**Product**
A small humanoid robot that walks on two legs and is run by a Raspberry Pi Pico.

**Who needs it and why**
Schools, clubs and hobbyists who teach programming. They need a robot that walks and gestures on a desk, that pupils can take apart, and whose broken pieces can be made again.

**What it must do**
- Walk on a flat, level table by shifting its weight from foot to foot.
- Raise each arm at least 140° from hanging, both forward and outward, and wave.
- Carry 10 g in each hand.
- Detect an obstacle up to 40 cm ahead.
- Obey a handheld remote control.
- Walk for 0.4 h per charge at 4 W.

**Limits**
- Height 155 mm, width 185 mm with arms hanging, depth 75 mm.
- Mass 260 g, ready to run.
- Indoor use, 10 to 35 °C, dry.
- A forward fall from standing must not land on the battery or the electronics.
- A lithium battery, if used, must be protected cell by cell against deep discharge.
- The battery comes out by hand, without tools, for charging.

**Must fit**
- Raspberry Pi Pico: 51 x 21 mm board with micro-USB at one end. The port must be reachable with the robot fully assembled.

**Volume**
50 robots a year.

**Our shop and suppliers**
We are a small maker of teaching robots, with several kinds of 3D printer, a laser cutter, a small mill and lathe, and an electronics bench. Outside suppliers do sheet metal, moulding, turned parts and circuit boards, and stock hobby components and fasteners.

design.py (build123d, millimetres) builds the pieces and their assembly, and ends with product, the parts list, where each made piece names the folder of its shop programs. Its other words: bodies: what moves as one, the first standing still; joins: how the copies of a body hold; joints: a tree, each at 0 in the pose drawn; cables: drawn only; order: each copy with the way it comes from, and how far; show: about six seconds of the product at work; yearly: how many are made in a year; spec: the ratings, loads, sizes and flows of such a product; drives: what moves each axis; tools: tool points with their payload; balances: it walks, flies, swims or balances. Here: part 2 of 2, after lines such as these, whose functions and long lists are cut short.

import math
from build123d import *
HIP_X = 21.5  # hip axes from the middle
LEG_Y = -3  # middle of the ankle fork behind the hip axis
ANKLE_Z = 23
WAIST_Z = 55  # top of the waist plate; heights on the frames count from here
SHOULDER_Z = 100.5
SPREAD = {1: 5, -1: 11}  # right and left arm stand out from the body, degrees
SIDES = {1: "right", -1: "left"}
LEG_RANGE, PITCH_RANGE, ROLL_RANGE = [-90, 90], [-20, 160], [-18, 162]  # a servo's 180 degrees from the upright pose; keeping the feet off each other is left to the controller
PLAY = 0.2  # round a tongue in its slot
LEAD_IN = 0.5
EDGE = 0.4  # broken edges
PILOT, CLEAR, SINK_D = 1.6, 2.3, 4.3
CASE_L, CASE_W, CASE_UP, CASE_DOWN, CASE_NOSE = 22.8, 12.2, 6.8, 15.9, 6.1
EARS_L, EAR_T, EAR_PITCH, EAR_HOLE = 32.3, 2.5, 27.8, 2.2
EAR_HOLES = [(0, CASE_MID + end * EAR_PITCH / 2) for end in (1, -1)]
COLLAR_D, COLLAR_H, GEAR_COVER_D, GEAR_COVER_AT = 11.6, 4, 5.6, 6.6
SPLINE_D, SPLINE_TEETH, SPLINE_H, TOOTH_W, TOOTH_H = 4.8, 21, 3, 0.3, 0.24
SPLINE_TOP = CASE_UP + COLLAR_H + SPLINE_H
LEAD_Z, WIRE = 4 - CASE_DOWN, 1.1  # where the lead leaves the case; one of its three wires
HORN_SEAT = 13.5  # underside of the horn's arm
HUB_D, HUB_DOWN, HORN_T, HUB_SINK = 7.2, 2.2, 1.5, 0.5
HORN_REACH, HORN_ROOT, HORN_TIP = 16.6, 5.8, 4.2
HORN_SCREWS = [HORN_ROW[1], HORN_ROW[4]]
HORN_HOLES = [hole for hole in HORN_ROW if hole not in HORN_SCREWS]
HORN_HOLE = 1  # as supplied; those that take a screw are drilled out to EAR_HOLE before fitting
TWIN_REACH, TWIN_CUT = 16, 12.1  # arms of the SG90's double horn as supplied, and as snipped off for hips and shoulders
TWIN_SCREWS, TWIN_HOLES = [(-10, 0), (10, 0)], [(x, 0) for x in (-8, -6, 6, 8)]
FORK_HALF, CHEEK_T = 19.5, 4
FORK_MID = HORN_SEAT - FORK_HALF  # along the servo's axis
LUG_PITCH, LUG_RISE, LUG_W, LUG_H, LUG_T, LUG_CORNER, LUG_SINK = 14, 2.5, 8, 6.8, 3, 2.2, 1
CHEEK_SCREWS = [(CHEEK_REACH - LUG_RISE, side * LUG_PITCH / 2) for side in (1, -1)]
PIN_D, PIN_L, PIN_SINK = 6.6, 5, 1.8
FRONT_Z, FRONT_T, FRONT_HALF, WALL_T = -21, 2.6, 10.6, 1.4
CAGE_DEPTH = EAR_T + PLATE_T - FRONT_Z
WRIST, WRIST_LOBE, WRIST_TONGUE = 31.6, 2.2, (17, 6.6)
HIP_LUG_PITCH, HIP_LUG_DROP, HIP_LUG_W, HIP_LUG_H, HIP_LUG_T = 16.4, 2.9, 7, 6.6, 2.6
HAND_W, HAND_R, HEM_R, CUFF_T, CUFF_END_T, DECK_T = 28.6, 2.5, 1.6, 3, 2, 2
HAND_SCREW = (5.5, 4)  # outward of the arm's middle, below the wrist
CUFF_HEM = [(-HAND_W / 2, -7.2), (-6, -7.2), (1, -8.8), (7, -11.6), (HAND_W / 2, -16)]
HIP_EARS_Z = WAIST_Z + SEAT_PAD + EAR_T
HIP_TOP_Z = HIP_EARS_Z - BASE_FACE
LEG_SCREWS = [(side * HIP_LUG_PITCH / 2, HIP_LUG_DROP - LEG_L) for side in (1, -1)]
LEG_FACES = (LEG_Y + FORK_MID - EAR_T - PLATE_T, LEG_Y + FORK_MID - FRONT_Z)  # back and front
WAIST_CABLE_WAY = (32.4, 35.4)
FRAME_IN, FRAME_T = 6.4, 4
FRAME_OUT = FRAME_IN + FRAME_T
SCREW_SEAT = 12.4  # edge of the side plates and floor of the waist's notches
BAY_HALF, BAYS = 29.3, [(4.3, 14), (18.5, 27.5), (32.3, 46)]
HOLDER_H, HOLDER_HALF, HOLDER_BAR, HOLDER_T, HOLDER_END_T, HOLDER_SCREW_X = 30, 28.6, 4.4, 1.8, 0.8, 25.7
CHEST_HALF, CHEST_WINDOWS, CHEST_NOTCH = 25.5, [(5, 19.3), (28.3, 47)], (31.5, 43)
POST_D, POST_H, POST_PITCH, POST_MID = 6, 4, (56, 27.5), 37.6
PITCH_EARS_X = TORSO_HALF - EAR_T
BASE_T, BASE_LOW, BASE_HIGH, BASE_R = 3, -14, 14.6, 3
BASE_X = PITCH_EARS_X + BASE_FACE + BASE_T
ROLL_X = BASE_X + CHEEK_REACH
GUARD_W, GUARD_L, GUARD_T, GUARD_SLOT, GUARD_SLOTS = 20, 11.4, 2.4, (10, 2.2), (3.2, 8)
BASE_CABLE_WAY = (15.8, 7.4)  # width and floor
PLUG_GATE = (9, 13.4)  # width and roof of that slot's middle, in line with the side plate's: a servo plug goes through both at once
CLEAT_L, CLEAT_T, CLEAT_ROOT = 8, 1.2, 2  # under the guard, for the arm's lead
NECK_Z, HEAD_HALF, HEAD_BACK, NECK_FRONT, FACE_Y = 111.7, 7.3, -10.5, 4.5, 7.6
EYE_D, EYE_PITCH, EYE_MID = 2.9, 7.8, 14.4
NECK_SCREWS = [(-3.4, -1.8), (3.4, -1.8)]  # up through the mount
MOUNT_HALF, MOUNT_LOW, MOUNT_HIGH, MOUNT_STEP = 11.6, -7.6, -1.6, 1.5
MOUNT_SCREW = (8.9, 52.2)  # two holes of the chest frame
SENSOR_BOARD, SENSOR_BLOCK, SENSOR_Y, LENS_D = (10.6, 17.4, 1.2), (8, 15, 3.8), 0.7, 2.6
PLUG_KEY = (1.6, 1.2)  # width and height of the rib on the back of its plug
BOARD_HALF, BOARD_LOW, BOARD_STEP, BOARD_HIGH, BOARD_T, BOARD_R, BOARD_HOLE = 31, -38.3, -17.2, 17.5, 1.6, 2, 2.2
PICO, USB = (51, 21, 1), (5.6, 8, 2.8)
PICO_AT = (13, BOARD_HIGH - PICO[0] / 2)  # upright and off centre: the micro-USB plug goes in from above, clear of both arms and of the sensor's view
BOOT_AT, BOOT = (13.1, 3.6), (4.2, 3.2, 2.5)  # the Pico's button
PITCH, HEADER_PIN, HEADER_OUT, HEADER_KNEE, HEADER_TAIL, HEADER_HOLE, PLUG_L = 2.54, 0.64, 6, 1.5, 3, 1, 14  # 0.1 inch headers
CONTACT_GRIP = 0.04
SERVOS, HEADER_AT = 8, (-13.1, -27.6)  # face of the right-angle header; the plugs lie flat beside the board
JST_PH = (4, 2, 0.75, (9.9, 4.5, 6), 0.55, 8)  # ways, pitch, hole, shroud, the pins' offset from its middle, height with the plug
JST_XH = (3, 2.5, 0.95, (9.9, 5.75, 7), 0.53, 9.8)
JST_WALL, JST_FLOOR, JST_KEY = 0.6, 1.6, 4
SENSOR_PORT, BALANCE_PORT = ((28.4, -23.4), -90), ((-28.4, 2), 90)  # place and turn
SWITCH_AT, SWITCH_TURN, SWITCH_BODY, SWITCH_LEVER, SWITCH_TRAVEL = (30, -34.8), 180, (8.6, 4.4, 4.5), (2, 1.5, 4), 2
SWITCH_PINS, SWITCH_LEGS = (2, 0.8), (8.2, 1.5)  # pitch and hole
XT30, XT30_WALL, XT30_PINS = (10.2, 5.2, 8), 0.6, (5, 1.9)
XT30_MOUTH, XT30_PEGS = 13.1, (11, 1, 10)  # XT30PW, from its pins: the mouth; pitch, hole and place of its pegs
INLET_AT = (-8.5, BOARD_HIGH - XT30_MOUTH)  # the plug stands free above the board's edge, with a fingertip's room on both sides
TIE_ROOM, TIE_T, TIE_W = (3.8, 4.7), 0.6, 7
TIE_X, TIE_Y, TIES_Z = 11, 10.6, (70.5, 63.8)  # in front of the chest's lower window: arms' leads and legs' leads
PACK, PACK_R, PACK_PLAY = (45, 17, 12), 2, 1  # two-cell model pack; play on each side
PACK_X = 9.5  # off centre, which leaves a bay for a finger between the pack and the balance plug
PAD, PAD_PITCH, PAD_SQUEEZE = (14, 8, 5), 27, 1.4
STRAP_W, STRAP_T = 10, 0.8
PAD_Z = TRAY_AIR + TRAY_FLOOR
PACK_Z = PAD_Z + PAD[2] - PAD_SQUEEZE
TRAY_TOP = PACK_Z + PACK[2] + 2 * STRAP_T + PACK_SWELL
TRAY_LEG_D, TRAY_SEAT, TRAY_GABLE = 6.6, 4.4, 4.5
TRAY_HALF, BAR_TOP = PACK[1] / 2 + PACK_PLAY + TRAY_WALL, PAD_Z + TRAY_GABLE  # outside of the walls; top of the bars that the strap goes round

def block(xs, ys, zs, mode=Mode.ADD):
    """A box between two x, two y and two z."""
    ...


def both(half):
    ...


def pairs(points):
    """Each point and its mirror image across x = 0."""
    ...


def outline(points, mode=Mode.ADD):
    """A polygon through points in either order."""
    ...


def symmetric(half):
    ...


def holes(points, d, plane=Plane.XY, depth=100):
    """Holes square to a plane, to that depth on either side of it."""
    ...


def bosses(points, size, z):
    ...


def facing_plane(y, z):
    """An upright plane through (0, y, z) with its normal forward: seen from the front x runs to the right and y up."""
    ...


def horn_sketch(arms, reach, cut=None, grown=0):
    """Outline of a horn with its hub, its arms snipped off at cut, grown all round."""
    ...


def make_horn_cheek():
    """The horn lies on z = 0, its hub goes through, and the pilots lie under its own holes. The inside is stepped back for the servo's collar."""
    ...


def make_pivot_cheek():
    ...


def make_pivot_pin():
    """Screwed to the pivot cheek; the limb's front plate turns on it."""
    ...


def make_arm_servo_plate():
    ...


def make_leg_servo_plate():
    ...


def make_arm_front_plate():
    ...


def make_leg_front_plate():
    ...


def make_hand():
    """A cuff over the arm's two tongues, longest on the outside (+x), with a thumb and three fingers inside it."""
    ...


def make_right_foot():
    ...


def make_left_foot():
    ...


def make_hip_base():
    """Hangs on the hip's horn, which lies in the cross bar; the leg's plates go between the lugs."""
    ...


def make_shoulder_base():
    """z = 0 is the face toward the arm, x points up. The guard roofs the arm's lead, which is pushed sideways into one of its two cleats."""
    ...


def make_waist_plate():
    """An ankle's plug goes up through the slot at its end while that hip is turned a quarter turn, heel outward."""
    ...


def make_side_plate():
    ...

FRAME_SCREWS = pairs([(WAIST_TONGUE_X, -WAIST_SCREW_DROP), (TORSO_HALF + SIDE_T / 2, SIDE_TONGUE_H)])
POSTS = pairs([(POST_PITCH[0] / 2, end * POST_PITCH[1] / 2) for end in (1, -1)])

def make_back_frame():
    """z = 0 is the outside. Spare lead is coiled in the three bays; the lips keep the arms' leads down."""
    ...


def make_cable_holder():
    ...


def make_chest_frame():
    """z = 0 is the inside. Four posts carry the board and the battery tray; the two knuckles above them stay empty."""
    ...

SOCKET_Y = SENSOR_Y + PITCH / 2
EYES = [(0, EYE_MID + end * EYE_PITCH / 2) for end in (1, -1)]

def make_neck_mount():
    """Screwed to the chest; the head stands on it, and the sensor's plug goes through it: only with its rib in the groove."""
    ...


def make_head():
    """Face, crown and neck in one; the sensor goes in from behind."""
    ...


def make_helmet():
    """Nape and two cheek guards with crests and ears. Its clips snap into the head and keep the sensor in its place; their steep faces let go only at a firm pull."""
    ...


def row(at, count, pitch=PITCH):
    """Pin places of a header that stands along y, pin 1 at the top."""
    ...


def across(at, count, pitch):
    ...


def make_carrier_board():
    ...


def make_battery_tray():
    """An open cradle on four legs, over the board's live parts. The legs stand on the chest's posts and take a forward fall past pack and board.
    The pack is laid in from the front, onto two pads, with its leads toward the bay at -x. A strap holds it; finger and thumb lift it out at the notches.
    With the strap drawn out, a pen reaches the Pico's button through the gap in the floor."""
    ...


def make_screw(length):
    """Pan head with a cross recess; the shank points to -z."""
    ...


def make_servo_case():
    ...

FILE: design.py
def make_servo_output():
    with BuildPart() as output:
        bosses([(0, 0)], (SPLINE_D, SPLINE_H + COLLAR_H / 2), CASE_UP + COLLAR_H / 2)
        with Locations((0, 0, SPLINE_TOP)), PolarLocations(SPLINE_D / 2, SPLINE_TEETH):
            Box(2 * TOOTH_H, TOOTH_W, 2 * (SPLINE_H - EDGE), mode=Mode.SUBTRACT)
        holes([(0, 0)], PILOT, Plane.XY.offset(SPLINE_TOP), SPLINE_H + 1)
    return output.part


def make_horn(arms, reach, cut, screws, spare):
    """z = 0 is the underside of the arm; the hub takes the 21-tooth spline."""
    depth = SPLINE_TOP - HORN_SEAT + HUB_DOWN
    with BuildPart() as horn:
        extrude(horn_sketch(arms, reach, cut), amount=HORN_T)
        bosses([(0, 0)], (HUB_D, HUB_DOWN), -HUB_DOWN)
        with BuildSketch(Plane.XY.offset(-HUB_DOWN)):
            Circle(SPLINE_D / 2 + 0.02)
            with PolarLocations(SPLINE_D / 2, SPLINE_TEETH):
                Rectangle(2 * TOOTH_H - 0.04, TOOTH_W - 0.04, mode=Mode.SUBTRACT)
        extrude(amount=depth, mode=Mode.SUBTRACT)
        holes([(0, 0)], SPLINE_D, Plane.XY.offset(HORN_T), HUB_SINK)
        holes([(0, 0)] + screws, EAR_HOLE)
        holes(spare, HORN_HOLE)
    return horn.part


def make_single_horn():
    """The one-armed horn from the servo's bag. At the bench its second and fifth holes are drilled out."""
    return make_horn(1, HORN_REACH, None, HORN_SCREWS, HORN_HOLES)


def make_double_horn():
    """The 32 mm horn from the servo's bag. At the bench each arm is snipped off through its fourth hole, and its third is drilled out."""
    return make_horn(2, TWIN_REACH, TWIN_CUT, TWIN_SCREWS, TWIN_HOLES)


def pins(count, low, high, side=HEADER_PIN, mode=Mode.ADD):
    with Locations(*[(x, y, (low + high) / 2) for x, y in row((0, 0), count)]):
        Box(side, side, high - low, mode=mode)


def make_servo_header():
    """The block that holds the pins of a right-angle header; they point to +z, and the board lies at -x."""
    with BuildPart() as header:
        block(both(3 * PITCH / 2), both(SERVOS * PITCH / 2), (0, PITCH))
        with GridLocations(PITCH, PITCH, 3, SERVOS):
            Box(HEADER_PIN, HEADER_PIN, 2 * PITCH, mode=Mode.SUBTRACT)
    return header.part


def make_header_pin(level):
    """Level 0 lies next to the board."""
    x, knee, half = (level - 1) * PITCH, -HEADER_KNEE - level * PITCH, HEADER_PIN / 2
    with BuildPart() as pin:
        block((x - half, x + half), both(half), (knee - half, PITCH + HEADER_OUT))
        block((-3 * PITCH / 2 - HEADER_TAIL, x), both(half), (knee - half, knee + half))
    return pin.part


def make_plug(count, male=False):
    """Crimp housing; it mates at z = 0. Two bevels and the latch windows show which way round it goes; the sensor's has a polarising rib."""
    with BuildPart() as plug:
        block(both(PITCH / 2), both(count * PITCH / 2), (0, PLUG_L))
        chamfer(plug.edges().filter_by(Axis.Z).group_by(Axis.X)[0], LEAD_IN)
        with Locations(*[(PITCH / 2, y, PLUG_L / 2) for _, y in row((0, 0), count)]):
            Box(2 * EDGE, 2 * HEADER_PIN, PITCH, mode=Mode.SUBTRACT)
        if male:
            pins(count, -HEADER_OUT, 0)
            block((-PITCH / 2 - PLUG_KEY[1], 0), both(PLUG_KEY[0] / 2), (0, PLUG_L))
        else:
            pins(count, 0, HEADER_OUT + LEAD_IN, HEADER_PIN - CONTACT_GRIP, Mode.SUBTRACT)
    return plug.part


def jst_nose(kind, wall, high, mode):
    """What of a JST plug lies in the shroud: its body, and the key that runs in the slot of one wall."""
    (length, width, _), off = kind[3:5]
    block(both(length / 2 - wall), [y - off for y in both(width / 2 - wall)], (JST_FLOOR, high), mode)
    block(both(JST_KEY / 2 - wall), (0, width / 2 - off), (JST_FLOOR, high), mode)


def make_jst_socket(kind):
    ways, pitch, hole, (length, width, height), off, _ = kind
    with BuildPart() as socket:
        block(both(length / 2), [y - off for y in both(width / 2)], (0, height))
        jst_nose(kind, JST_WALL, height, Mode.SUBTRACT)
        bosses(across((0, 0), ways, pitch), (hole - PLAY, HEADER_TAIL), -HEADER_TAIL)
    return socket.part


def make_jst_plug(kind):
    (length, width, height), off, top = kind[3:]
    with BuildPart() as plug:
        block(both(length / 2), [y - off for y in both(width / 2)], (height, top))
        jst_nose(kind, JST_WALL - CONTACT_GRIP / 2, height, Mode.ADD)
    return plug.part


def make_distance_sensor():
    """In the head's coordinates: board, optical block with two lenses, and a four-way socket below."""
    width, height, thickness = SENSOR_BOARD
    front = SENSOR_Y + thickness + SENSOR_BLOCK[2]
    with BuildPart() as sensor:
        block(both(width / 2), (SENSOR_Y, SENSOR_Y + thickness), [EYE_MID + z for z in both(height / 2)])
        block(both(SENSOR_BLOCK[0] / 2), (SENSOR_Y, front), [EYE_MID + z for z in both(SENSOR_BLOCK[1] / 2)])
        block(both(2 * PITCH), (SENSOR_Y, SENSOR_Y + PITCH), [EYE_MID - height / 2 + z for z in (0, HEADER_OUT + 1)])
        with BuildSketch(Plane.XZ.offset(-front)):
            with Locations(*EYES):
                Circle(LENS_D / 2)
        extrude(amount=-thickness)
        with Locations(*[(x, SOCKET_Y, EYE_MID - height / 2) for x, _ in across((0, 0), 4, PITCH)]):
            Box(HEADER_PIN - CONTACT_GRIP, HEADER_PIN - CONTACT_GRIP, 2 * (HEADER_OUT + LEAD_IN), mode=Mode.SUBTRACT)
    return sensor.part


def make_pico():
    length, width, thickness = PICO
    with BuildPart() as pico:
        block(both(length / 2), both(width / 2), (0, thickness))
        holes([(x, end * width / 2) for x, _ in across((0, 0), 20, PITCH) for end in (1, -1)], HEADER_HOLE)  # castellations
        holes(pairs([(23.5, 5.7), (23.5, -5.7)]), 2.1)
        with Locations((length / 2 + 1.3 - USB[0] / 2, 0, thickness + USB[2] / 2)):
            Box(*USB)
            with Locations((1, 0, 0)):
                Box(USB[0], USB[1] - 1.1, USB[2] - 0.95, mode=Mode.SUBTRACT)  # micro-USB B
        block(both(3.5), both(3.5), (thickness, thickness + 0.9))  # RP2040
        with Locations((*BOOT_AT, thickness + BOOT[2] / 2)):
            Box(*BOOT)
    return pico.part


def make_switch_body():
    length, width, height = SWITCH_BODY
    with BuildPart() as body:
        block(both(length / 2), both(width / 2), (0, height))
        with Locations((0, 0, height)):
            Box(SWITCH_LEVER[0] + SWITCH_TRAVEL, SWITCH_LEVER[1] + PLAY, 2, mode=Mode.SUBTRACT)
        with Locations(*[(x, y, -HEADER_TAIL / 2) for x, y in across((0, 0), 3, SWITCH_PINS[0])]):
            Box(0.6, 0.4, HEADER_TAIL)
        with Locations(*[(x, y, -HEADER_TAIL / 2) for x, y in across((0, 0), 2, SWITCH_LEGS[0])]):
            Box(0.3, 1.1, HEADER_TAIL)
    return body.part


def make_switch_lever():
    length, width, height = SWITCH_LEVER
    with BuildPart() as lever:
        block(both(length / 2), both(width / 2), (SWITCH_BODY[2] - 1, SWITCH_BODY[2] + height))
    return lever.part


def make_battery_socket():
    """XT30PW, lying on the board, which is at +y; two cut corners key the plug."""
    length, width, height = XT30
    knee, tip, pin = height - XT30_MOUTH, width / 2 + HEADER_TAIL, XT30_PINS[1] - PLAY
    with BuildPart() as socket:
        block(both(length / 2), both(width / 2), (0, height))
        extrude(xt30_nose(XT30_WALL), amount=height, dir=(0, 0, 1), mode=Mode.SUBTRACT)
        for side in (1, -1):
            block([side * XT30_PINS[0] / 2 + x for x in both(XT30_PINS[1] / 2)], both(XT30_PINS[1] / 2), (knee - XT30_PINS[1] / 2, 0))
            block((side * length / 2, side * (XT30_PEGS[0] + XT30_PEGS[1]) / 2), (0, width / 2), [knee + XT30_PEGS[2] + z for z in both(XT30_PEGS[1])])
        with BuildSketch(Plane.XZ):
            with Locations(*across((0, knee), 2, XT30_PINS[0])):
                Circle(pin / 2)
            with Locations(*across((0, knee + XT30_PEGS[2]), 2, XT30_PEGS[0])):
                Circle((XT30_PEGS[1] - EDGE) / 2)
        extrude(amount=-tip)
    return socket.part


def xt30_nose(wall):
    with BuildSketch(Plane.XY.offset(XT30[2] / 3)) as nose:
        Rectangle(XT30[0] - 2 * wall, XT30[1] - 2 * wall)
        chamfer(nose.vertices().group_by(Axis.X)[0], 2 * XT30_WALL)
    return nose.sketch


def make_battery_plug():
    length, width, height = XT30
    with BuildPart() as plug:
        block(both(length / 2), both(width / 2), (height, 2 * height))
        extrude(xt30_nose(XT30_WALL - CONTACT_GRIP / 2), amount=height, dir=(0, 0, 1))
    return plug.part


def make_battery():
    with BuildPart() as pack:
        block(both(PACK[0] / 2), both(PACK[1] / 2), (0, PACK[2]))
        fillet(pack.edges(), PACK_R)
    return pack.part


def make_battery_pad():
    """Drawn at its free thickness; the strap draws the pack into it by PAD_SQUEEZE."""
    with BuildPart() as pad:
        block(both(PAD[0] / 2), both(PAD[1] / 2), (0, PAD[2]))
    return pad.part


def make_battery_strap():
    """Hook-and-loop tape, drawn tight round the pack and the tray's two bars; its end overlaps across the pack's face and down one side."""
    face = PACK_Z + PACK[2]
    with BuildPart() as strap:
        with BuildSketch(Plane.YZ):
            with BuildSketch(mode=Mode.PRIVATE) as held:
                symmetric([(TRAY_HALF, PAD_Z), (TRAY_HALF, BAR_TOP), (PACK[1] / 2, face)])
                fillet(held.vertices().group_by(Axis.Y)[-1], PACK_R)
            add(offset(held.sketch, 2 * STRAP_T, mode=Mode.PRIVATE))
            outline([(-2 * TRAY_HALF, BAR_TOP), (PACK[1] / 2 - PACK_R, BAR_TOP), (PACK[1] / 2 - PACK_R, TRAY_TOP), (-2 * TRAY_HALF, TRAY_TOP)], Mode.INTERSECT)
            add(offset(held.sketch, STRAP_T, mode=Mode.PRIVATE))
            add(held.sketch, mode=Mode.SUBTRACT)
        extrude(amount=STRAP_W / 2, both=True)
    return strap.part


def make_cable_tie():
    """A strip of hook-and-loop tape round a bundle of leads."""
    with BuildPart() as tie:
        with BuildSketch():
            RectangleRounded(TIE_ROOM[0] + 2 * TIE_T, TIE_ROOM[1] + 2 * TIE_T, 2 * TIE_T)
            RectangleRounded(*TIE_ROOM, TIE_T, mode=Mode.SUBTRACT)
        extrude(amount=TIE_W)
    return tie.part


# ---- Where each copy goes, and in which order

PLACES, BODIES, JOINS, DRIVES, JOINTS, TOOLS = {}, {"torso": []}, [], [], [], []
FLIP = Rot(180, 0, 0)


def fit(piece, body, place):
    """Books one copy and gives its name."""
    PLACES.setdefault(piece, []).append(place)
    name = f"{piece}-{len(PLACES[piece])}"
    BODIES.setdefault(body, []).append(name)
    return name


def spot(place, *point):
    return [round(v, 3) for v in (place * Pos(*point)).position]


def way(place, *direction):
    return [round(b - a, 4) for a, b in zip(place.position, (place * Pos(*direction)).position)]


def put(copies, place, direction, travel=40):
    return {"put": copies, "from": way(place, *direction), "travel": travel}


def group(name, first, steps, place, direction, travel=60):
    return [{"group": name, "steps": [{"put": [first]}, *steps]}, put(["@" + name], place, direction, travel)]


def screw(length, body, face, points):
    """Screws whose heads bear on z = 0 of face."""
    return put([fit(f"Screw M2x{length}", body, face * Pos(*point)) for point in points], face, (0, 0, 1), length + 8)


def servo(joint, on, moves, place, turn, limits, sign=1):
    """A servo on its plate, with its joint and drive; place is the underside of its ears."""
    unit = [fit("Servo case", on, place), fit("Servo output", moves, place * Rot(0, 0, turn))]
    JOINTS.append({"name": joint, "type": "hinge", "on": on, "moves": moves, "at": spot(place, 0, 0, HORN_SEAT), "axis": way(place, 0, 0, sign), "range": limits})
    DRIVES.append({"joint": joint, "by": unit, "rated": 0.05, "peak": 0.15, "speed": 500, "brake": False})
    return [put(unit, place, (0, 0, -1)), screw(7, on, place * FLIP, [(x, -y) for x, y in EAR_HOLES])]


def on_horn(name, plate, horn, screws, body, place, side):
    """A horn is screwed to its plate, the two go onto the spline, and the centre screw follows. side: 1 if the horn lies outside, -1 if toward the servo."""
    seat = place * Pos(0, 0, HORN_SEAT)
    steps = [put([fit(horn, body, seat)], seat, (0, 0, side), 15), screw(6, body, seat * (Pos(0, 0, HORN_T) if side > 0 else FLIP), screws)]
    return [*group(name, plate, steps, seat, (0, 0, 1), 20), screw(4, body, seat * Pos(0, 0, HORN_T - HUB_SINK), [(0, 0)])]


def limb(kind, joint, body, fork_body, axle, lean, fork_turn, limits, sign):
    """An arm's or leg's cage round its servo, and both cheeks. Gives the first copy and the steps after it."""
    place, fork = axle * Rot(0, 0, lean), axle * Rot(0, 0, fork_turn)
    plate = fit(f"{kind} servo plate", body, place * Pos(0, 0, EAR_T))
    front = fit(f"{kind} front plate", body, place * Pos(0, 0, FRONT_Z))
    JOINS.append([front, plate, "snap"])
    steps = servo(joint, body, fork_body, place, fork_turn - lean, limits, sign)
    if kind == "Arm":  # here the case is the part that swings
        JOINTS[-1].update(on=fork_body, moves=body)
        DRIVES[-1]["by"] = DRIVES[-1]["by"][::-1]
    steps.append(put([front], place, (0, 0, -1)))
    steps += on_horn(f"{joint} horn", fit("Horn cheek", fork_body, fork * Pos(0, 0, HORN_SEAT)), "Single horn", HORN_SCREWS, fork_body, fork, 1)
    inside = fork * Pos(0, 0, FORK_MID - FORK_HALF + CHEEK_T)
    pin = [put([fit("Pivot pin", fork_body, inside)], inside, (0, 0, 1), 15), screw(8, fork_body, inside * Pos(0, 0, PIN_L - PIN_SINK), [(0, 0)])]
    steps += group(f"{joint} pivot", fit("Pivot cheek", fork_body, inside * FLIP), pin, inside, (0, 0, -1), 20)
    return plate, steps


def lug_screws(body, fork):
    out = FORK_HALF + LUG_T - LUG_SINK
    return [screw(6, body, fork * Pos(0, 0, FORK_MID) * end * Pos(0, 0, out), CHEEK_SCREWS) for end in (Pos(), FLIP)]


def axle_at(x, y, z):
    """A roll servo's frame: its output points backward."""
    return Pos(x, y + FORK_MID, z) * Rot(90, 0, 0)


def facing(y, z):
    """A frame on the torso."""
    return facing_plane(y, z).location


WORLD, HEAD = Pos(), Pos(0, 0, NECK_Z)
HIPS = {s: Plane((s * HIP_X, 0, HIP_EARS_Z), x_dir=(0, s, 0), z_dir=(0, 0, -1)).location for s in SIDES}
FLANKS = {s: Plane((s * PITCH_EARS_X, 0, SHOULDER_Z), x_dir=(0, s, 0), z_dir=(s, 0, 0)).location for s in SIDES}
ARMS = {s: axle_at(s * ROLL_X, 0, SHOULDER_Z) * Rot(0, 0, s * SPREAD[s]) for s in SIDES}
BOARD = facing(FRAME_OUT + POST_H, WAIST_Z + POST_MID)
ON_BOARD = BOARD * Pos(0, 0, BOARD_T)
CRADLE = ON_BOARD * Pos(PACK_X, 0)
HEADER = ON_BOARD * Pos(HEADER_AT[0] + PITCH, HEADER_AT[1], 3 * PITCH / 2) * Rot(0, -90, 0)
PORTS = [HEADER * Pos(*point) for point in row((0, 0), SERVOS)]
INLET = ON_BOARD * Pos(*INLET_AT) * Pos(0, XT30_MOUTH - XT30[2], XT30[1] / 2) * Rot(-90, 0, 0)
SENSOR_SOCKET, BALANCE_SOCKET, SWITCH = (ON_BOARD * Location(*place) for place in (SENSOR_PORT, BALANCE_PORT, (SWITCH_AT, SWITCH_TURN)))
SENSOR_PLUG = HEAD * Pos(0, SOCKET_Y, EYE_MID - SENSOR_BOARD[1] / 2) * FLIP * Rot(0, 0, -90)


def build_torso():
    chest, up = facing(FRAME_IN, WAIST_Z), (0, 0, 1)
    faces = [Rot(0, 0, turn) * facing(SCREW_SEAT, WAIST_Z) for turn in (0, 180)]
    steps = [{"put": [fit("Waist plate", "torso", Pos(0, 0, WAIST_Z))]}]
    steps += [step for s, side in SIDES.items() for step in servo(f"{side} hip", "torso", f"{side} leg", HIPS[s], 90, LEG_RANGE, -s)]
    for frame, place, face in zip(("Chest frame", "Back frame"), (chest, facing(-FRAME_OUT, WAIST_Z)), faces):
        steps += [put([fit(frame, "torso", place)], WORLD, up, 80), screw(6, "torso", face, FRAME_SCREWS[:2])]
    for s, side in SIDES.items():
        pitch = servo(f"{side} shoulder pitch", "torso", f"{side} shoulder", FLANKS[s], 0, PITCH_RANGE, s)
        steps += group(f"{side} side", fit("Side plate", "torso", FLANKS[s] * Pos(0, 0, EAR_T)), pitch, WORLD, (s, 0, 0))
    steps += [screw(6, "torso", face, FRAME_SCREWS[2:]) for face in faces]
    head, helmet, sensor, plug = fit("Head", "torso", HEAD), fit("Helmet", "torso", HEAD), fit("Distance sensor", "torso", HEAD), fit("Sensor plug", "torso", SENSOR_PLUG)
    JOINS.extend([[helmet, head, "snap"], [plug, sensor, "press"]])
    steps += group("head", fit("Neck mount", "torso", HEAD), [
        put([head], WORLD, up, 20), screw(12, "torso", HEAD * Pos(0, 0, MOUNT_LOW) * FLIP, [(x, -y) for x, y in NECK_SCREWS]),
        put([sensor], WORLD, (0, -1, 0), 25), put([helmet], WORLD, (0, -1, 0), 25), put([plug], WORLD, (0, 0, -1), 30)], WORLD, up)
    return steps + [screw(8, "torso", chest * Pos(0, 0, FRAME_T), pairs([MOUNT_SCREW]))]


def build_leg(s, side):
    leg, foot, axle = f"{side} leg", f"{side} foot", axle_at(s * HIP_X, LEG_Y, ANKLE_Z)
    steps = on_horn(f"{side} hip base", fit("Hip base", leg, Pos(s * HIP_X, 0, HIP_TOP_Z)), "Double horn", TWIN_SCREWS, leg, HIPS[s] * Rot(0, 0, 90), -1)
    plate, cage_steps = limb("Leg", f"{side} ankle", leg, foot, axle, 180, -90, LEG_RANGE, s)
    cage_steps += [put([fit(f"{side.title()} foot", foot, Pos(s * HIP_X, LEG_Y, 0))], WORLD, (0, 0, -1), 20), *lug_screws(foot, axle * Rot(0, 0, -90))]
    steps += group(leg, plate, cage_steps, WORLD, (0, 0, -1), 30)
    for y, end in zip(LEG_FACES, (-1, 1)):
        face = Pos(s * HIP_X, y, ANKLE_Z) * Rot(0, 0, 90 - end * 90) * facing(HIP_LUG_T - LUG_SINK, 0)
        steps.append(screw(6, leg, face, [(x, -y) for x, y in LEG_SCREWS]))
    return steps


def build_arm(s, side):
    shoulder, arm, axle = f"{side} shoulder", f"{side} arm", axle_at(s * ROLL_X, 0, SHOULDER_Z)
    base = Plane((s * BASE_X, 0, SHOULDER_Z), x_dir=(0, 0, 1), z_dir=(s, 0, 0)).location
    steps = on_horn(f"{side} shoulder base", fit("Shoulder base", shoulder, base), "Double horn", TWIN_SCREWS, shoulder, FLANKS[s], -1)
    plate, cage_steps = limb("Arm", f"{side} shoulder roll", arm, shoulder, axle, s * SPREAD[s], 90 + s * 90, [end - SPREAD[s] for end in ROLL_RANGE], s)
    wrist = ARMS[s] * Pos(0, -WRIST, FRONT_Z + CAGE_DEPTH / 2) * Rot(-90, 0, 0) * Rot(0, 0, 90 - s * 90)
    hand = fit("Hand", arm, wrist)
    TOOLS.append({"on": hand, "at": spot(wrist, 0, 0, CUFF_HEM[-1][1]), "payload_kg": 0.01})
    cage_steps.append(put([hand], wrist, (0, 0, -1), 20))
    for end in (1, -1):
        face = wrist * Pos(HAND_SCREW[0], end * (CAGE_DEPTH / 2 + CUFF_T - LUG_SINK), -HAND_SCREW[1]) * Rot(-end * 90, 0, 0)
        cage_steps.append(screw(6, arm, face, [(0, 0)]))
    return steps + group(arm, plate, cage_steps, WORLD, (s, 0, 0), 30) + lug_screws(shoulder, axle * Rot(0, 0, 90 + s * 90))


def build_electrics():
    front = (0, 1, 0)
    holder = Rot(0, 0, 180) * facing(FRAME_OUT, WAIST_Z + HOLDER_H)
    steps = [put([fit("Cable holder", "torso", holder)], WORLD, (0, -1, 0)), screw(4, "torso", holder * Pos(0, 0, HOLDER_END_T), pairs([(HOLDER_SCREW_X, 0)]))]
    board = fit("Carrier board", "torso", BOARD)
    parts, plugs = [fit("Pico", "torso", ON_BOARD * Location(PICO_AT, 90))], []
    for socket, plug, place in (("Sensor socket", "Sensor lead plug", SENSOR_SOCKET), ("Balance socket", "Balance plug", BALANCE_SOCKET), ("Battery socket", "Battery plug", INLET)):
        parts.append(fit(socket, "torso", place))
        name = fit(plug, "torso", place)
        JOINS.append([name, parts[-1], "press"])
        plugs.append(put([name], place, (0, 0, 1), 20))
    header, servo_plugs = [fit("Servo header", "torso", HEADER)], []
    for port in PORTS:
        contacts = [fit(pin, "torso", port) for pin in ("Ground pin", "Supply pin", "Signal pin")]
        name = fit("Servo plug", "torso", port * Location((0, 0, PITCH), 90))
        JOINS.extend(join for pin in contacts for join in ([pin, board, "solder"], [name, pin, "press"]))
        header += contacts
        servo_plugs.append(put([name], port, (0, 0, 1), 10))
    switch = [fit("Switch body", "torso", SWITCH), fit("Switch lever", "switch lever", SWITCH * Pos(SWITCH_TRAVEL / 2, 0))]
    JOINTS.append({"name": "power", "type": "slide", "on": "torso", "moves": "switch lever", "at": spot(SWITCH, 0, 0, SWITCH_BODY[2]), "axis": way(SWITCH, -1, 0, 0),
                   "range": [0, SWITCH_TRAVEL], "holds_by": switch})
    JOINS.extend([part, board, "solder"] for part in parts + switch[:1])
    steps.append({"put": [fit("Cable tie", "torso", Plane.YZ.location * Pos(TIE_Y, z, TIE_X)) for z in TIES_Z], "in_place": "tied"})
    steps += group("controller", board, [put(copies, WORLD, front, 15) for copies in (parts, header, switch)], WORLD, front)
    tray, pack, strap = fit("Battery tray", "torso", ON_BOARD), fit("Battery", "torso", CRADLE * Pos(0, 0, PACK_Z)), fit("Battery strap", "torso", CRADLE)
    pads = [fit("Battery pad", "torso", CRADLE * Pos(x, 0, PAD_Z)) for x in both(PAD_PITCH / 2)]
    JOINS.extend([*([pad, tray, "glue"] for pad in pads), [strap, tray, "tie"], [strap, pack, "tie"]])
    steps += group("tray", tray, [put(pads, WORLD, front, 25)], WORLD, front)
    steps.append(put([fit("Screw M2x12", "torso", ON_BOARD * Pos(*post, TRAY_SEAT)) for post in POSTS], WORLD, front))
    return steps + servo_plugs + [put([pack], WORLD, front, 20), {"put": [strap], "in_place": "tied"}] + plugs


ORDER = build_torso() + [step for build in (build_leg, build_arm) for s, side in SIDES.items() for step in build(s, side)] + build_electrics()

# ---- Leads
BEND = 6  # largest radius of a lead's corner
X, Y, Z = Vector(1, 0, 0), Vector(0, 1, 0), Vector(0, 0, 1)
SERVO_COLOURS, SENSOR_COLOURS = ["#6e3c38", "#d8432f", "#f4b637"], ["#1a1a1a", "#eeeeee", "#9a9a9a", "#7a5a8c"]


def stations(route):
    """Rounds the corners of a route of (body, point[, across]); gives body, point, heading and across along it."""
    points = [Vector(stop[1]) for stop in route]
    legs = [b - a for a, b in zip(points, points[1:])]
    ways = [leg.normalized() for leg in legs]
    turns = [0, *(math.tan(math.radians(a.get_angle(b)) / 2) for a, b in zip(ways, ways[1:])), 0]
    room = [leg.length / (a + b) for leg, a, b in zip(legs, turns, turns[1:])]
    found = [(route[0][0], points[0], ways[0], route[0][2])]
    for k, (body, _, *flat) in enumerate(route[1:-1], 1):
        radius, before, after = min(BEND, room[k - 1], room[k]), ways[k - 1], ways[k]
        middle = points[k] + (after - before).normalized() * radius * (math.hypot(1, turns[k]) - 1)
        arc = [(points[k] - before * radius * turns[k], before, None), (middle, (before + after).normalized(), flat[0] if flat else None), (points[k] + after * radius * turns[k], after, None)]
        for point, heading, wide in arc:
            if (point - found[-1][1]).length > WIRE or wide is not None:
                found.append((body, point, heading, wide))
    return found + [(route[-1][0], points[-1], ways[-1], route[-1][2])]


def ribbon(route, colours, d=WIRE, pitch=WIRE):
    """Wires side by side, the last colour toward "across"; the ribbon twists evenly between the stops that give one."""
    line, sides, start = stations(route), [], 0
    for k, (_, _, heading, wide) in enumerate(line):
        carried = sides[-1] if sides else wide
        sides.append((carried - heading * carried.dot(heading)).normalized())
        if k and wide is not None:
            twist = math.atan2(sides[k].cross(wide).dot(heading), sides[k].dot(wide))
            runs = [(line[j][1] - line[j - 1][1]).length for j in range(start + 1, k + 1)]
            for j in range(start + 1, k + 1):
                part = twist * sum(runs[:j - start]) / sum(runs)
                sides[j] = sides[j] * math.cos(part) + line[j][2].cross(sides[j]) * math.sin(part)
            start = k
    return [{"d": d, "finish": colour + " plastic", "through": [
        [body, [round(v, 2) for v in point + side * pitch * (n - (len(colours) - 1) / 2)], [round(v, 3) for v in heading]]
        for (body, point, heading, _), side in zip(line, sides)]} for n, colour in enumerate(colours)]


BAY_Y, PLUG_END = -FRAME_IN - FRAME_T / 2, PITCH + PLUG_L
COLUMN_X, LOOP_X = 1.7, 34.6  # the leads leave between the hip servos and turn back into their plugs at the right flank

def coil(bay, inner, corners, start=0, wide=-Y, outer=BAY_HALF):
    """Corners of a flat coil in a bay of the back, wound inward from its lower inner corner."""
    low, high = (WAIST_Z + h for h in BAYS[bay])
    found = []
    for k in range(corners):
        inset = 0.75 + 1.2 * (start + k // 4)
        found.append(("torso", ([inner + 1.2 * ((k + 1) // 4), outer - inset][k % 4 in (1, 2)], BAY_Y, [low + inset, high - inset][k % 4 > 1]), wide))
    return found


def tied_at(port):
    """Height of a lead in its bundle of four."""
    return TIES_Z[port // 4] + (1.5 - port % 4) * WIRE


def to_plug(port, column):
    """Out of the chest, through a tie behind the plugs, and round into its own."""
    (x, y, z), tied, behind = spot(PORTS[port], 0, 0, PLUG_END), tied_at(port), FRAME_OUT + 1.5 * WIRE + PLAY
    return [("torso", (column, TIE_Y, tied)), ("torso", (TIE_X + TIE_W + 1.5, TIE_Y, tied), -Y), ("torso", (CHEST_HALF - 1.5, behind, (z + 2 * tied) / 3), -Y), ("torso", (LOOP_X, behind, (2 * z + tied) / 3)),
            ("torso", (LOOP_X, y + 3.6, z)), ("torso", (x, y, z), Y)]


def servo_leads(s, side):
    """Routes are written for the right side and mirrored for the left, where the brown edge lies outward."""
    torso, leg, shoulder, arm = "torso", f"{side} leg", f"{side} shoulder", f"{side} arm"
    outlet = (0, CASE_NOSE - 2, LEAD_Z)
    hip, pitch, roll = spot(HIPS[1], *outlet), spot(FLANKS[1], *outlet), Pos(ROLL_X, FORK_MID, SHOULDER_Z) * Rot(90, 0, 0) * Rot(0, 0, SPREAD[s])
    ankle = spot(axle_at(HIP_X, LEG_Y, ANKLE_Z) * Rot(0, 0, 180), *outlet)
    wall, slot, gap = HIP_X + (CASE_W + WIRE) / 2, sum(WAIST_CABLE_WAY) / 2, BASE_X - BASE_T - 1.5 * WIRE - PLAY
    cleat = (-(BASE_CABLE_WAY[0] + PLUG_GATE[0]) / 4, SHOULDER_Z + BASE_HIGH - GUARD_T - WIRE / 2)
    ports = [2 * k + (s < 0) for k in range(4)]
    hip_bight = [(leg, (30.6, -9.1, 49.2), X), (leg, (30, 1.5, 48.2), X), (torso, (24.2, 12.6, 48.4), X), (torso, (37.4, 12.6, 48.6), -X), (torso, (slot - 0.3, -1.6, 48.4))]
    roll_bight = [(arm, spot(roll, 0, 10.6, LEAD_Z)), (arm, spot(roll, 10, 9.6, -10)), (arm, spot(roll, 6, 11.8, 0.4))]
    pitch_bight = [(shoulder, (gap, cleat[0], 110.6)), (shoulder, (gap, 4, 108.4), -X), (torso, (gap, 15, 102.4), -X), (torso, (gap, 16, 114.4), -X), (torso, (gap, 1, 112.8))]
    routes = [
        [(torso, pitch, -Y), (torso, (pitch[0], 0, 110.8), -Y), (torso, (9, -1.8, 110.8), -Y), *coil(2, 7.8, 12),
         (torso, (10, -0.5, 88)), (torso, (COLUMN_X, 1.6, 80), X), (torso, (COLUMN_X, 1.6, tied_at(ports[0])), X)],
        [(arm, spot(roll, *outlet), -X), *roll_bight, (shoulder, (BASE_X + CLEAT_L + 3, *cleat), -Y), (shoulder, (BASE_X + CLEAT_ROOT, *cleat), -Y), *pitch_bight,
         (torso, (28, 0.5, 112.8), -Y), (torso, (19, -3.6, 112.7), -Y), (torso, (11.6, -4.2, 108), -Y), (torso, (8, -3.8, 100), -Y), (torso, (6, -3.6, 90), X), (torso, (6, -3.6, 82), Y),
         *coil(1, 6, 3, wide=Y, outer=28), (torso, (11, BAY_Y, 81.6), Y), (torso, (COLUMN_X, -1, 79)), (torso, (COLUMN_X, -0.8, tied_at(ports[1])), X)],
        [(torso, hip, -Y), (torso, (31.6, 0, hip[2]), -Y), (torso, (31.6, 0, 77.6), -Y), (torso, (0.6, -0.5, 76.4), -Y), *coil(0, 0.6, 3),
         (torso, (9, BAY_Y, 68.2), -Y), (torso, (COLUMN_X, BAY_Y, 67.2)), (torso, (COLUMN_X, 0, tied_at(ports[2])), X)],
        [(leg, ankle, X), (leg, (HIP_X - 2.6, ankle[1], 9)), (leg, (wall + 0.5, ankle[1], 9), -Y), (leg, (wall, ankle[1], 22), -Y), (leg, (wall, -7.4, 39.5), -Y), *hip_bight,
         (torso, (slot, -1, 58), -Y), (torso, (slot, -3.8, 77.7), -Y), (torso, (1.8, -0.2, 77.7), -Y), *coil(0, 1.8, 3, 0.6, outer=18),
         (torso, (9, BAY_Y, 67.2), -Y), (torso, (COLUMN_X, BAY_Y, 66)), (torso, (COLUMN_X, 0, tied_at(ports[3])), X)]]
    if s < 0:
        routes = [[(body, (-x, y, z), *(Vector(w.X, -w.Y, -w.Z) for w in wide)) for body, (x, y, z), *wide in route] for route in routes]
    return [wire for route, port in zip(routes, ports) for wire in ribbon(route + to_plug(port, s * COLUMN_X), SERVO_COLOURS)]


def sensor_lead():
    """From the neck through the chest's upper window, down behind the board and round its edge."""
    x, y, z = spot(SENSOR_SOCKET, 0, 0, JST_PH[-1])
    behind, edge, over = FRAME_OUT + 1.4, x - 7, y + 4
    return ribbon([("torso", spot(SENSOR_PLUG, 0, 0, PLUG_L), X), ("torso", (0, SOCKET_Y, 95), X), ("torso", (0, behind, 90), X), ("torso", (0, behind, 82)), ("torso", (-14, behind, z)),
                   ("torso", (edge, behind, z), -Z), ("torso", (edge, over, z), -Z), ("torso", (x, over, z), -Z), ("torso", (x, y, z), -Z)], SENSOR_COLOURS)


def battery_leads():
    """From the pack's end into the tray's bay: two wires up through its notch to the XT30 plug, and the three of the balance lead."""
    end, level, middle = spot(CRADLE, 0.5 - PACK[0] / 2, 0, PACK_Z + PACK[2] / 2)
    x, y, z = spot(INLET, 0, 0, 2 * XT30[2])
    high, low, bay, front = middle + 2.6, middle - 2.6, end + 8, level + 6
    main = [("torso", (end, level, high), Y), ("torso", (bay, level, high), Y), ("torso", (bay - 6, level, z + 6.5)), ("torso", (x, y, z + 6.5)), ("torso", (x, y, z), -X)]
    x, y, z = spot(BALANCE_SOCKET, 0, 0, JST_XH[-1])
    balance = [("torso", (end, level - 2.6, low), Z), ("torso", (x + 7.6, level - 2.6, low), Z), ("torso", (x + 7.6, front, low + 2), Z), ("torso", (x, front, z), Z), ("torso", (x, y, z), Z)]
    return ribbon(main, ["#c8201c", "#1a1a1a"], 1.6, 1.8) + ribbon(balance, ["#1a1a1a", "#eeeeee", "#c8201c"])


# Rails and what they feed
#   7.4 V: two-cell pack, 7.5 A -> XT30 J10 -> fuse F1 5 A -> transistor Q1. Slide switch SW1 turns it on, and so cuts all drives;
#     protector U3 (S-8252AAH) turns it off when either cell is down to 3 V. It reads the tap between the cells at balance socket J11.
#     Latch Q2, Q3 then keeps it off, however the cells recover, until SW1 has been set to off and on again.
#     Divider R7, R8 brings 0.32 of this rail to the Pico's GP28, so that it can warn at 7 V and stand still at 6.6 V, before the cut
#   5 V, 5 A: step-down converter U1 -> a resettable fuse of 0.75 A for each servo (0.2 A while it moves, 0.6 A stalled) and, through D1, the Pico
#   3.3 V, 0.25 A: regulator U4 -> distance sensor and infrared receiver U2
# Each servo holds its own driver and potentiometer, and has no brake. Its three-wire lead brings ground, 5 V and pulses; from the top, right before left:
#   shoulder pitch J1 GP8 and J2 GP9, shoulder roll J3 GP10 and J4 GP11, hip J5 GP12 and J6 GP13, ankle J7 GP14 and J8 GP15
# Distance sensor: four wires to J9, I2C on GP18 and GP19, pulled up to 3.3 V by R9 and R10. Remote control: receiver U2 on GP1.
# With its strap undone the pack lifts out of its tray, and is charged away from the robot, on a balance charger, through both of its plugs.
# At each joint that a lead crosses it lies in a free bight that is longer than its way at the end of the range, so nothing slides:
#   hip 40 mm for 24, shoulder pitch 43 for 32, shoulder roll 36 for 30. A rib in the leg and a cleat on the shoulder base hold it on the limb.
CABLES = [wire for s, side in SIDES.items() for wire in servo_leads(s, side)] + sensor_lead() + battery_leads()


def copies(name, shape):
    return [place * shape for place in PLACES[name]]


if __name__ == "__main__":
    assembly = Compound(children=[
        *copies("Chest frame", make_chest_frame()),  # Chest frame
        *copies("Back frame", make_back_frame()),  # Back frame
        *copies("Cable holder", make_cable_holder()),  # Cable holder
        *copies("Waist plate", make_waist_plate()),  # Waist plate
        *copies("Side plate", make_side_plate()),  # Side plate
        *copies("Neck mount", make_neck_mount()),  # Neck mount
        *copies("Head", make_head()),  # Head
        *copies("Helmet", make_helmet()),  # Helmet
        *copies("Shoulder base", make_shoulder_base()),  # Shoulder base
        *copies("Horn cheek", make_horn_cheek()),  # Horn cheek
        *copies("Pivot cheek", make_pivot_cheek()),  # Pivot cheek
        *copies("Pivot pin", make_pivot_pin()),  # Pivot pin
        *copies("Arm servo plate", make_arm_servo_plate()),  # Arm servo plate
        *copies("Arm front plate", make_arm_front_plate()),  # Arm front plate
        *copies("Hand", make_hand()),  # Hand
        *copies("Hip base", make_hip_base()),  # Hip base
        *copies("Leg servo plate", make_leg_servo_plate()),  # Leg servo plate
        *copies("Leg front plate", make_leg_front_plate()),  # Leg front plate
        *copies("Right foot", make_right_foot()),  # Right foot
        *copies("Left foot", make_left_foot()),  # Left foot
        *copies("Battery tray", make_battery_tray()),  # Battery tray
        *copies("Carrier board", make_carrier_board()),  # Carrier board
        *copies("Servo case", make_servo_case()),  # Servo case
        *copies("Servo output", make_servo_output()),  # Servo output
        *copies("Single horn", make_single_horn()),  # Single horn
        *copies("Double horn", make_double_horn()),  # Double horn
        *copies("Screw M2x4", make_screw(4)),  # Screw M2x4
        *copies("Screw M2x6", make_screw(6)),  # Screw M2x6
        *copies("Screw M2x7", make_screw(7)),  # Screw M2x7
        *copies("Screw M2x8", make_screw(8)),  # Screw M2x8
        *copies("Screw M2x12", make_screw(12)),  # Screw M2x12
        *copies("Distance sensor", make_distance_sensor()),  # Distance sensor
        *copies("Sensor plug", make_plug(4, male=True)),  # Sensor plug
        *copies("Pico", make_pico()),  # Pico
        *copies("Servo header", make_servo_header()),  # Servo header
        *copies("Servo plug", make_plug(3)),  # Servo plug
        *copies("Ground pin", make_header_pin(0)),  # Ground pin
        *copies("Supply pin", make_header_pin(1)),  # Supply pin
        *copies("Signal pin", make_header_pin(2)),  # Signal pin
        *copies("Sensor socket", make_jst_socket(JST_PH)),  # Sensor socket
        *copies("Sensor lead plug", make_jst_plug(JST_PH)),  # Sensor lead plug
        *copies("Balance socket", make_jst_socket(JST_XH)),  # Balance socket
        *copies("Balance plug", make_jst_plug(JST_XH)),  # Balance plug
        *copies("Switch body", make_switch_body()),  # Switch body
        *copies("Switch lever", make_switch_lever()),  # Switch lever
        *copies("Battery", make_battery()),  # Battery
        *copies("Battery pad", make_battery_pad()),  # Battery pad
        *copies("Battery strap", make_battery_strap()),  # Battery strap
        *copies("Battery socket", make_battery_socket()),  # Battery socket
        *copies("Battery plug", make_battery_plug()),  # Battery plug
        *copies("Cable tie", make_cable_tie()),  # Cable tie
    ])

PRINTED = ["Chest frame", "Back frame", "Cable holder", "Waist plate", "Side plate", "Neck mount", "Head", "Helmet", "Shoulder base", "Horn cheek", "Pivot cheek", "Pivot pin",
           "Arm servo plate", "Arm front plate", "Hand", "Hip base", "Leg servo plate", "Leg front plate", "Right foot", "Left foot", "Battery tray"]
SG90 = "Tower Pro SG90 Digital servo, 4.8 V 0.6 A, 0.15 N m"
PIN_HEADER = "pin header 3x8, 2.54 mm pitch, right angle, 3 A"
SLIDE_SWITCH = "slide switch C&K OS102011MS2Q, SPDT, 12 V 0.1 A"


def bought(name, material, finish, grams):
    return {"bought": name, "material": material, "finish": finish, "grams": grams}


PUSH, LEAN, STRIDE = 36, 12, 22  # the gait: one foot pushes off, the body leans over the other, the hips swivel; degrees


def pose(seconds, ankles=(0, 0), hips=0, pitch=(0, 0), roll=(0, 0)):
    move = {"right hip": hips, "left hip": -hips}
    for k, side in enumerate(SIDES.values()):
        move |= {f"{side} ankle": ankles[k], f"{side} shoulder pitch": pitch[k], f"{side} shoulder roll": roll[k]}
    return {"move": move, "seconds": seconds}


product = {
    "name": "Raspberry Pi Pico walking robot",
    "yearly": 50,
    "pieces": {
        **{name: {"folder": name.lower().replace(" ", "_"), "material": "PLA", "finish": "#727f5e plastic"} for name in PRINTED},
        "Carrier board": {"folder": "carrier_board", "material": "FR4", "finish": "#1f5a34 plastic"},
        "Servo case": bought(SG90, "ABS", "#1d3594 plastic", 8.3),
        "Servo output": bought(SG90, "acetal (POM)", "white plastic", 0.3),
        "Single horn": bought("SG90 horn, single arm, 21 teeth, six holes at 2 mm pitch; those 7 and 13 from the axis drilled out to 2.2", "acetal (POM)", "white plastic", 0.25),
        "Double horn": bought("SG90 horn, double arm, 32 long, 21 teeth; snipped to 24, two holes drilled out to 2.2", "acetal (POM)", "white plastic", 0.3),
        **{f"Screw M2x{length}": {"bought": f"TAPPING 2x{length}", "finish": "zinc steel"} for length in (4, 6, 7, 8, 12)},
        "Distance sensor": bought("infrared distance sensor module, 4 to 50 cm, I2C, 3.3 V 30 mA", "PC", "black plastic", 1.2),
        "Sensor plug": bought("crimp plug 1x4, 2.54 mm, with pins and polarising rib", "PA6", "black plastic", 0.6),
        "Pico": bought("Raspberry Pi Pico, RP2040 module, 5 V 0.5 W", "FR4", "#2c7a3f plastic", 3),
        "Servo header": bought(PIN_HEADER, "PA6", "black plastic", 0.5),
        "Servo plug": bought("servo lead plug 1x3, 2.54 mm, 3 A", "PA6", "black plastic", 0.45),
        **{f"{kind} pin": bought(PIN_HEADER, "brass", "brass", grams) for kind, grams in (("Ground", 0.05), ("Supply", 0.07), ("Signal", 0.08))},
        "Sensor socket": bought("JST PH board socket B4B-PH-K, 4 ways, 2 A", "PA6", "white plastic", 0.2),
        "Sensor lead plug": bought("JST PH lead plug PHR-4, 4 ways, 2 A", "PA6", "white plastic", 0.2),
        "Balance socket": bought("JST XH board socket B3B-XH-A, 3 ways, 3 A", "PA6", "white plastic", 0.3),
        "Balance plug": bought("JST XH lead plug XHP-3, 3 ways, 3 A", "PA6", "white plastic", 0.3),
        "Switch body": bought(SLIDE_SWITCH, "zinc steel", "zinc steel", 0.37),
        "Switch lever": bought(SLIDE_SWITCH, "acetal (POM)", "black plastic", 0.04),
        "Battery": bought("lithium polymer pack 2S, 7.4 V 250 mAh 30 C, 45 x 17 x 12, with XT30 lead and JST XH balance lead", "foil pouch", "#2b2b30 plastic", 16),
        "Battery pad": bought("self-adhesive foam tape, 5 mm, 14 x 8", "foam", "black foam", 0.05),
        "Battery strap": bought("hook-and-loop tape, double-sided, 10 x 105", "fabric", "black fabric", 0.4),
        "Battery socket": bought("XT30PW board socket, right angle, 15 A", "PA6", "#e0b020 plastic", 1.2),
        "Cable tie": bought("hook-and-loop cable tie, 7 mm", "fabric", "black fabric", 0.1),
        "Battery plug": bought("XT30 lead plug, 15 A", "PA6", "#e0b020 plastic", 1),
    },
    "bodies": BODIES,
    "joins": JOINS,
    "joints": JOINTS,
    "drives": DRIVES,  # "peak" is the stall torque, "rated" a third of it
    "tools": TOOLS,
    "balances": True,
    "cables": CABLES,
    "order": ORDER,
    "show": [
        pose(0.6, (-PUSH, LEAN), 0, (0, 0), (10, 10)), pose(0.6, (-LEAN, LEAN), -STRIDE, (-20, 40), (10, 10)), pose(0.4, (0, 0), -STRIDE, (-20, 40), (10, 10)),
        pose(0.6, (LEAN, -PUSH), -STRIDE, (-20, 40), (10, 10)), pose(0.8, (LEAN, -LEAN), STRIDE, (40, -20), (10, 10)), pose(0.4, (0, 0), STRIDE, (40, -20), (10, 10)),
        pose(0.9, pitch=(155, 155)), pose(0.5, pitch=(155, 155), roll=(55, 55)), pose(0.5, pitch=(155, 155)), pose(0.7, roll=(95, 95)), pose(0.6),
    ],
    "spec": {"grams": 230, "size": [166, None, 140], "volts": 7.4, "watts": 4, "run_hours": 0.4},
}
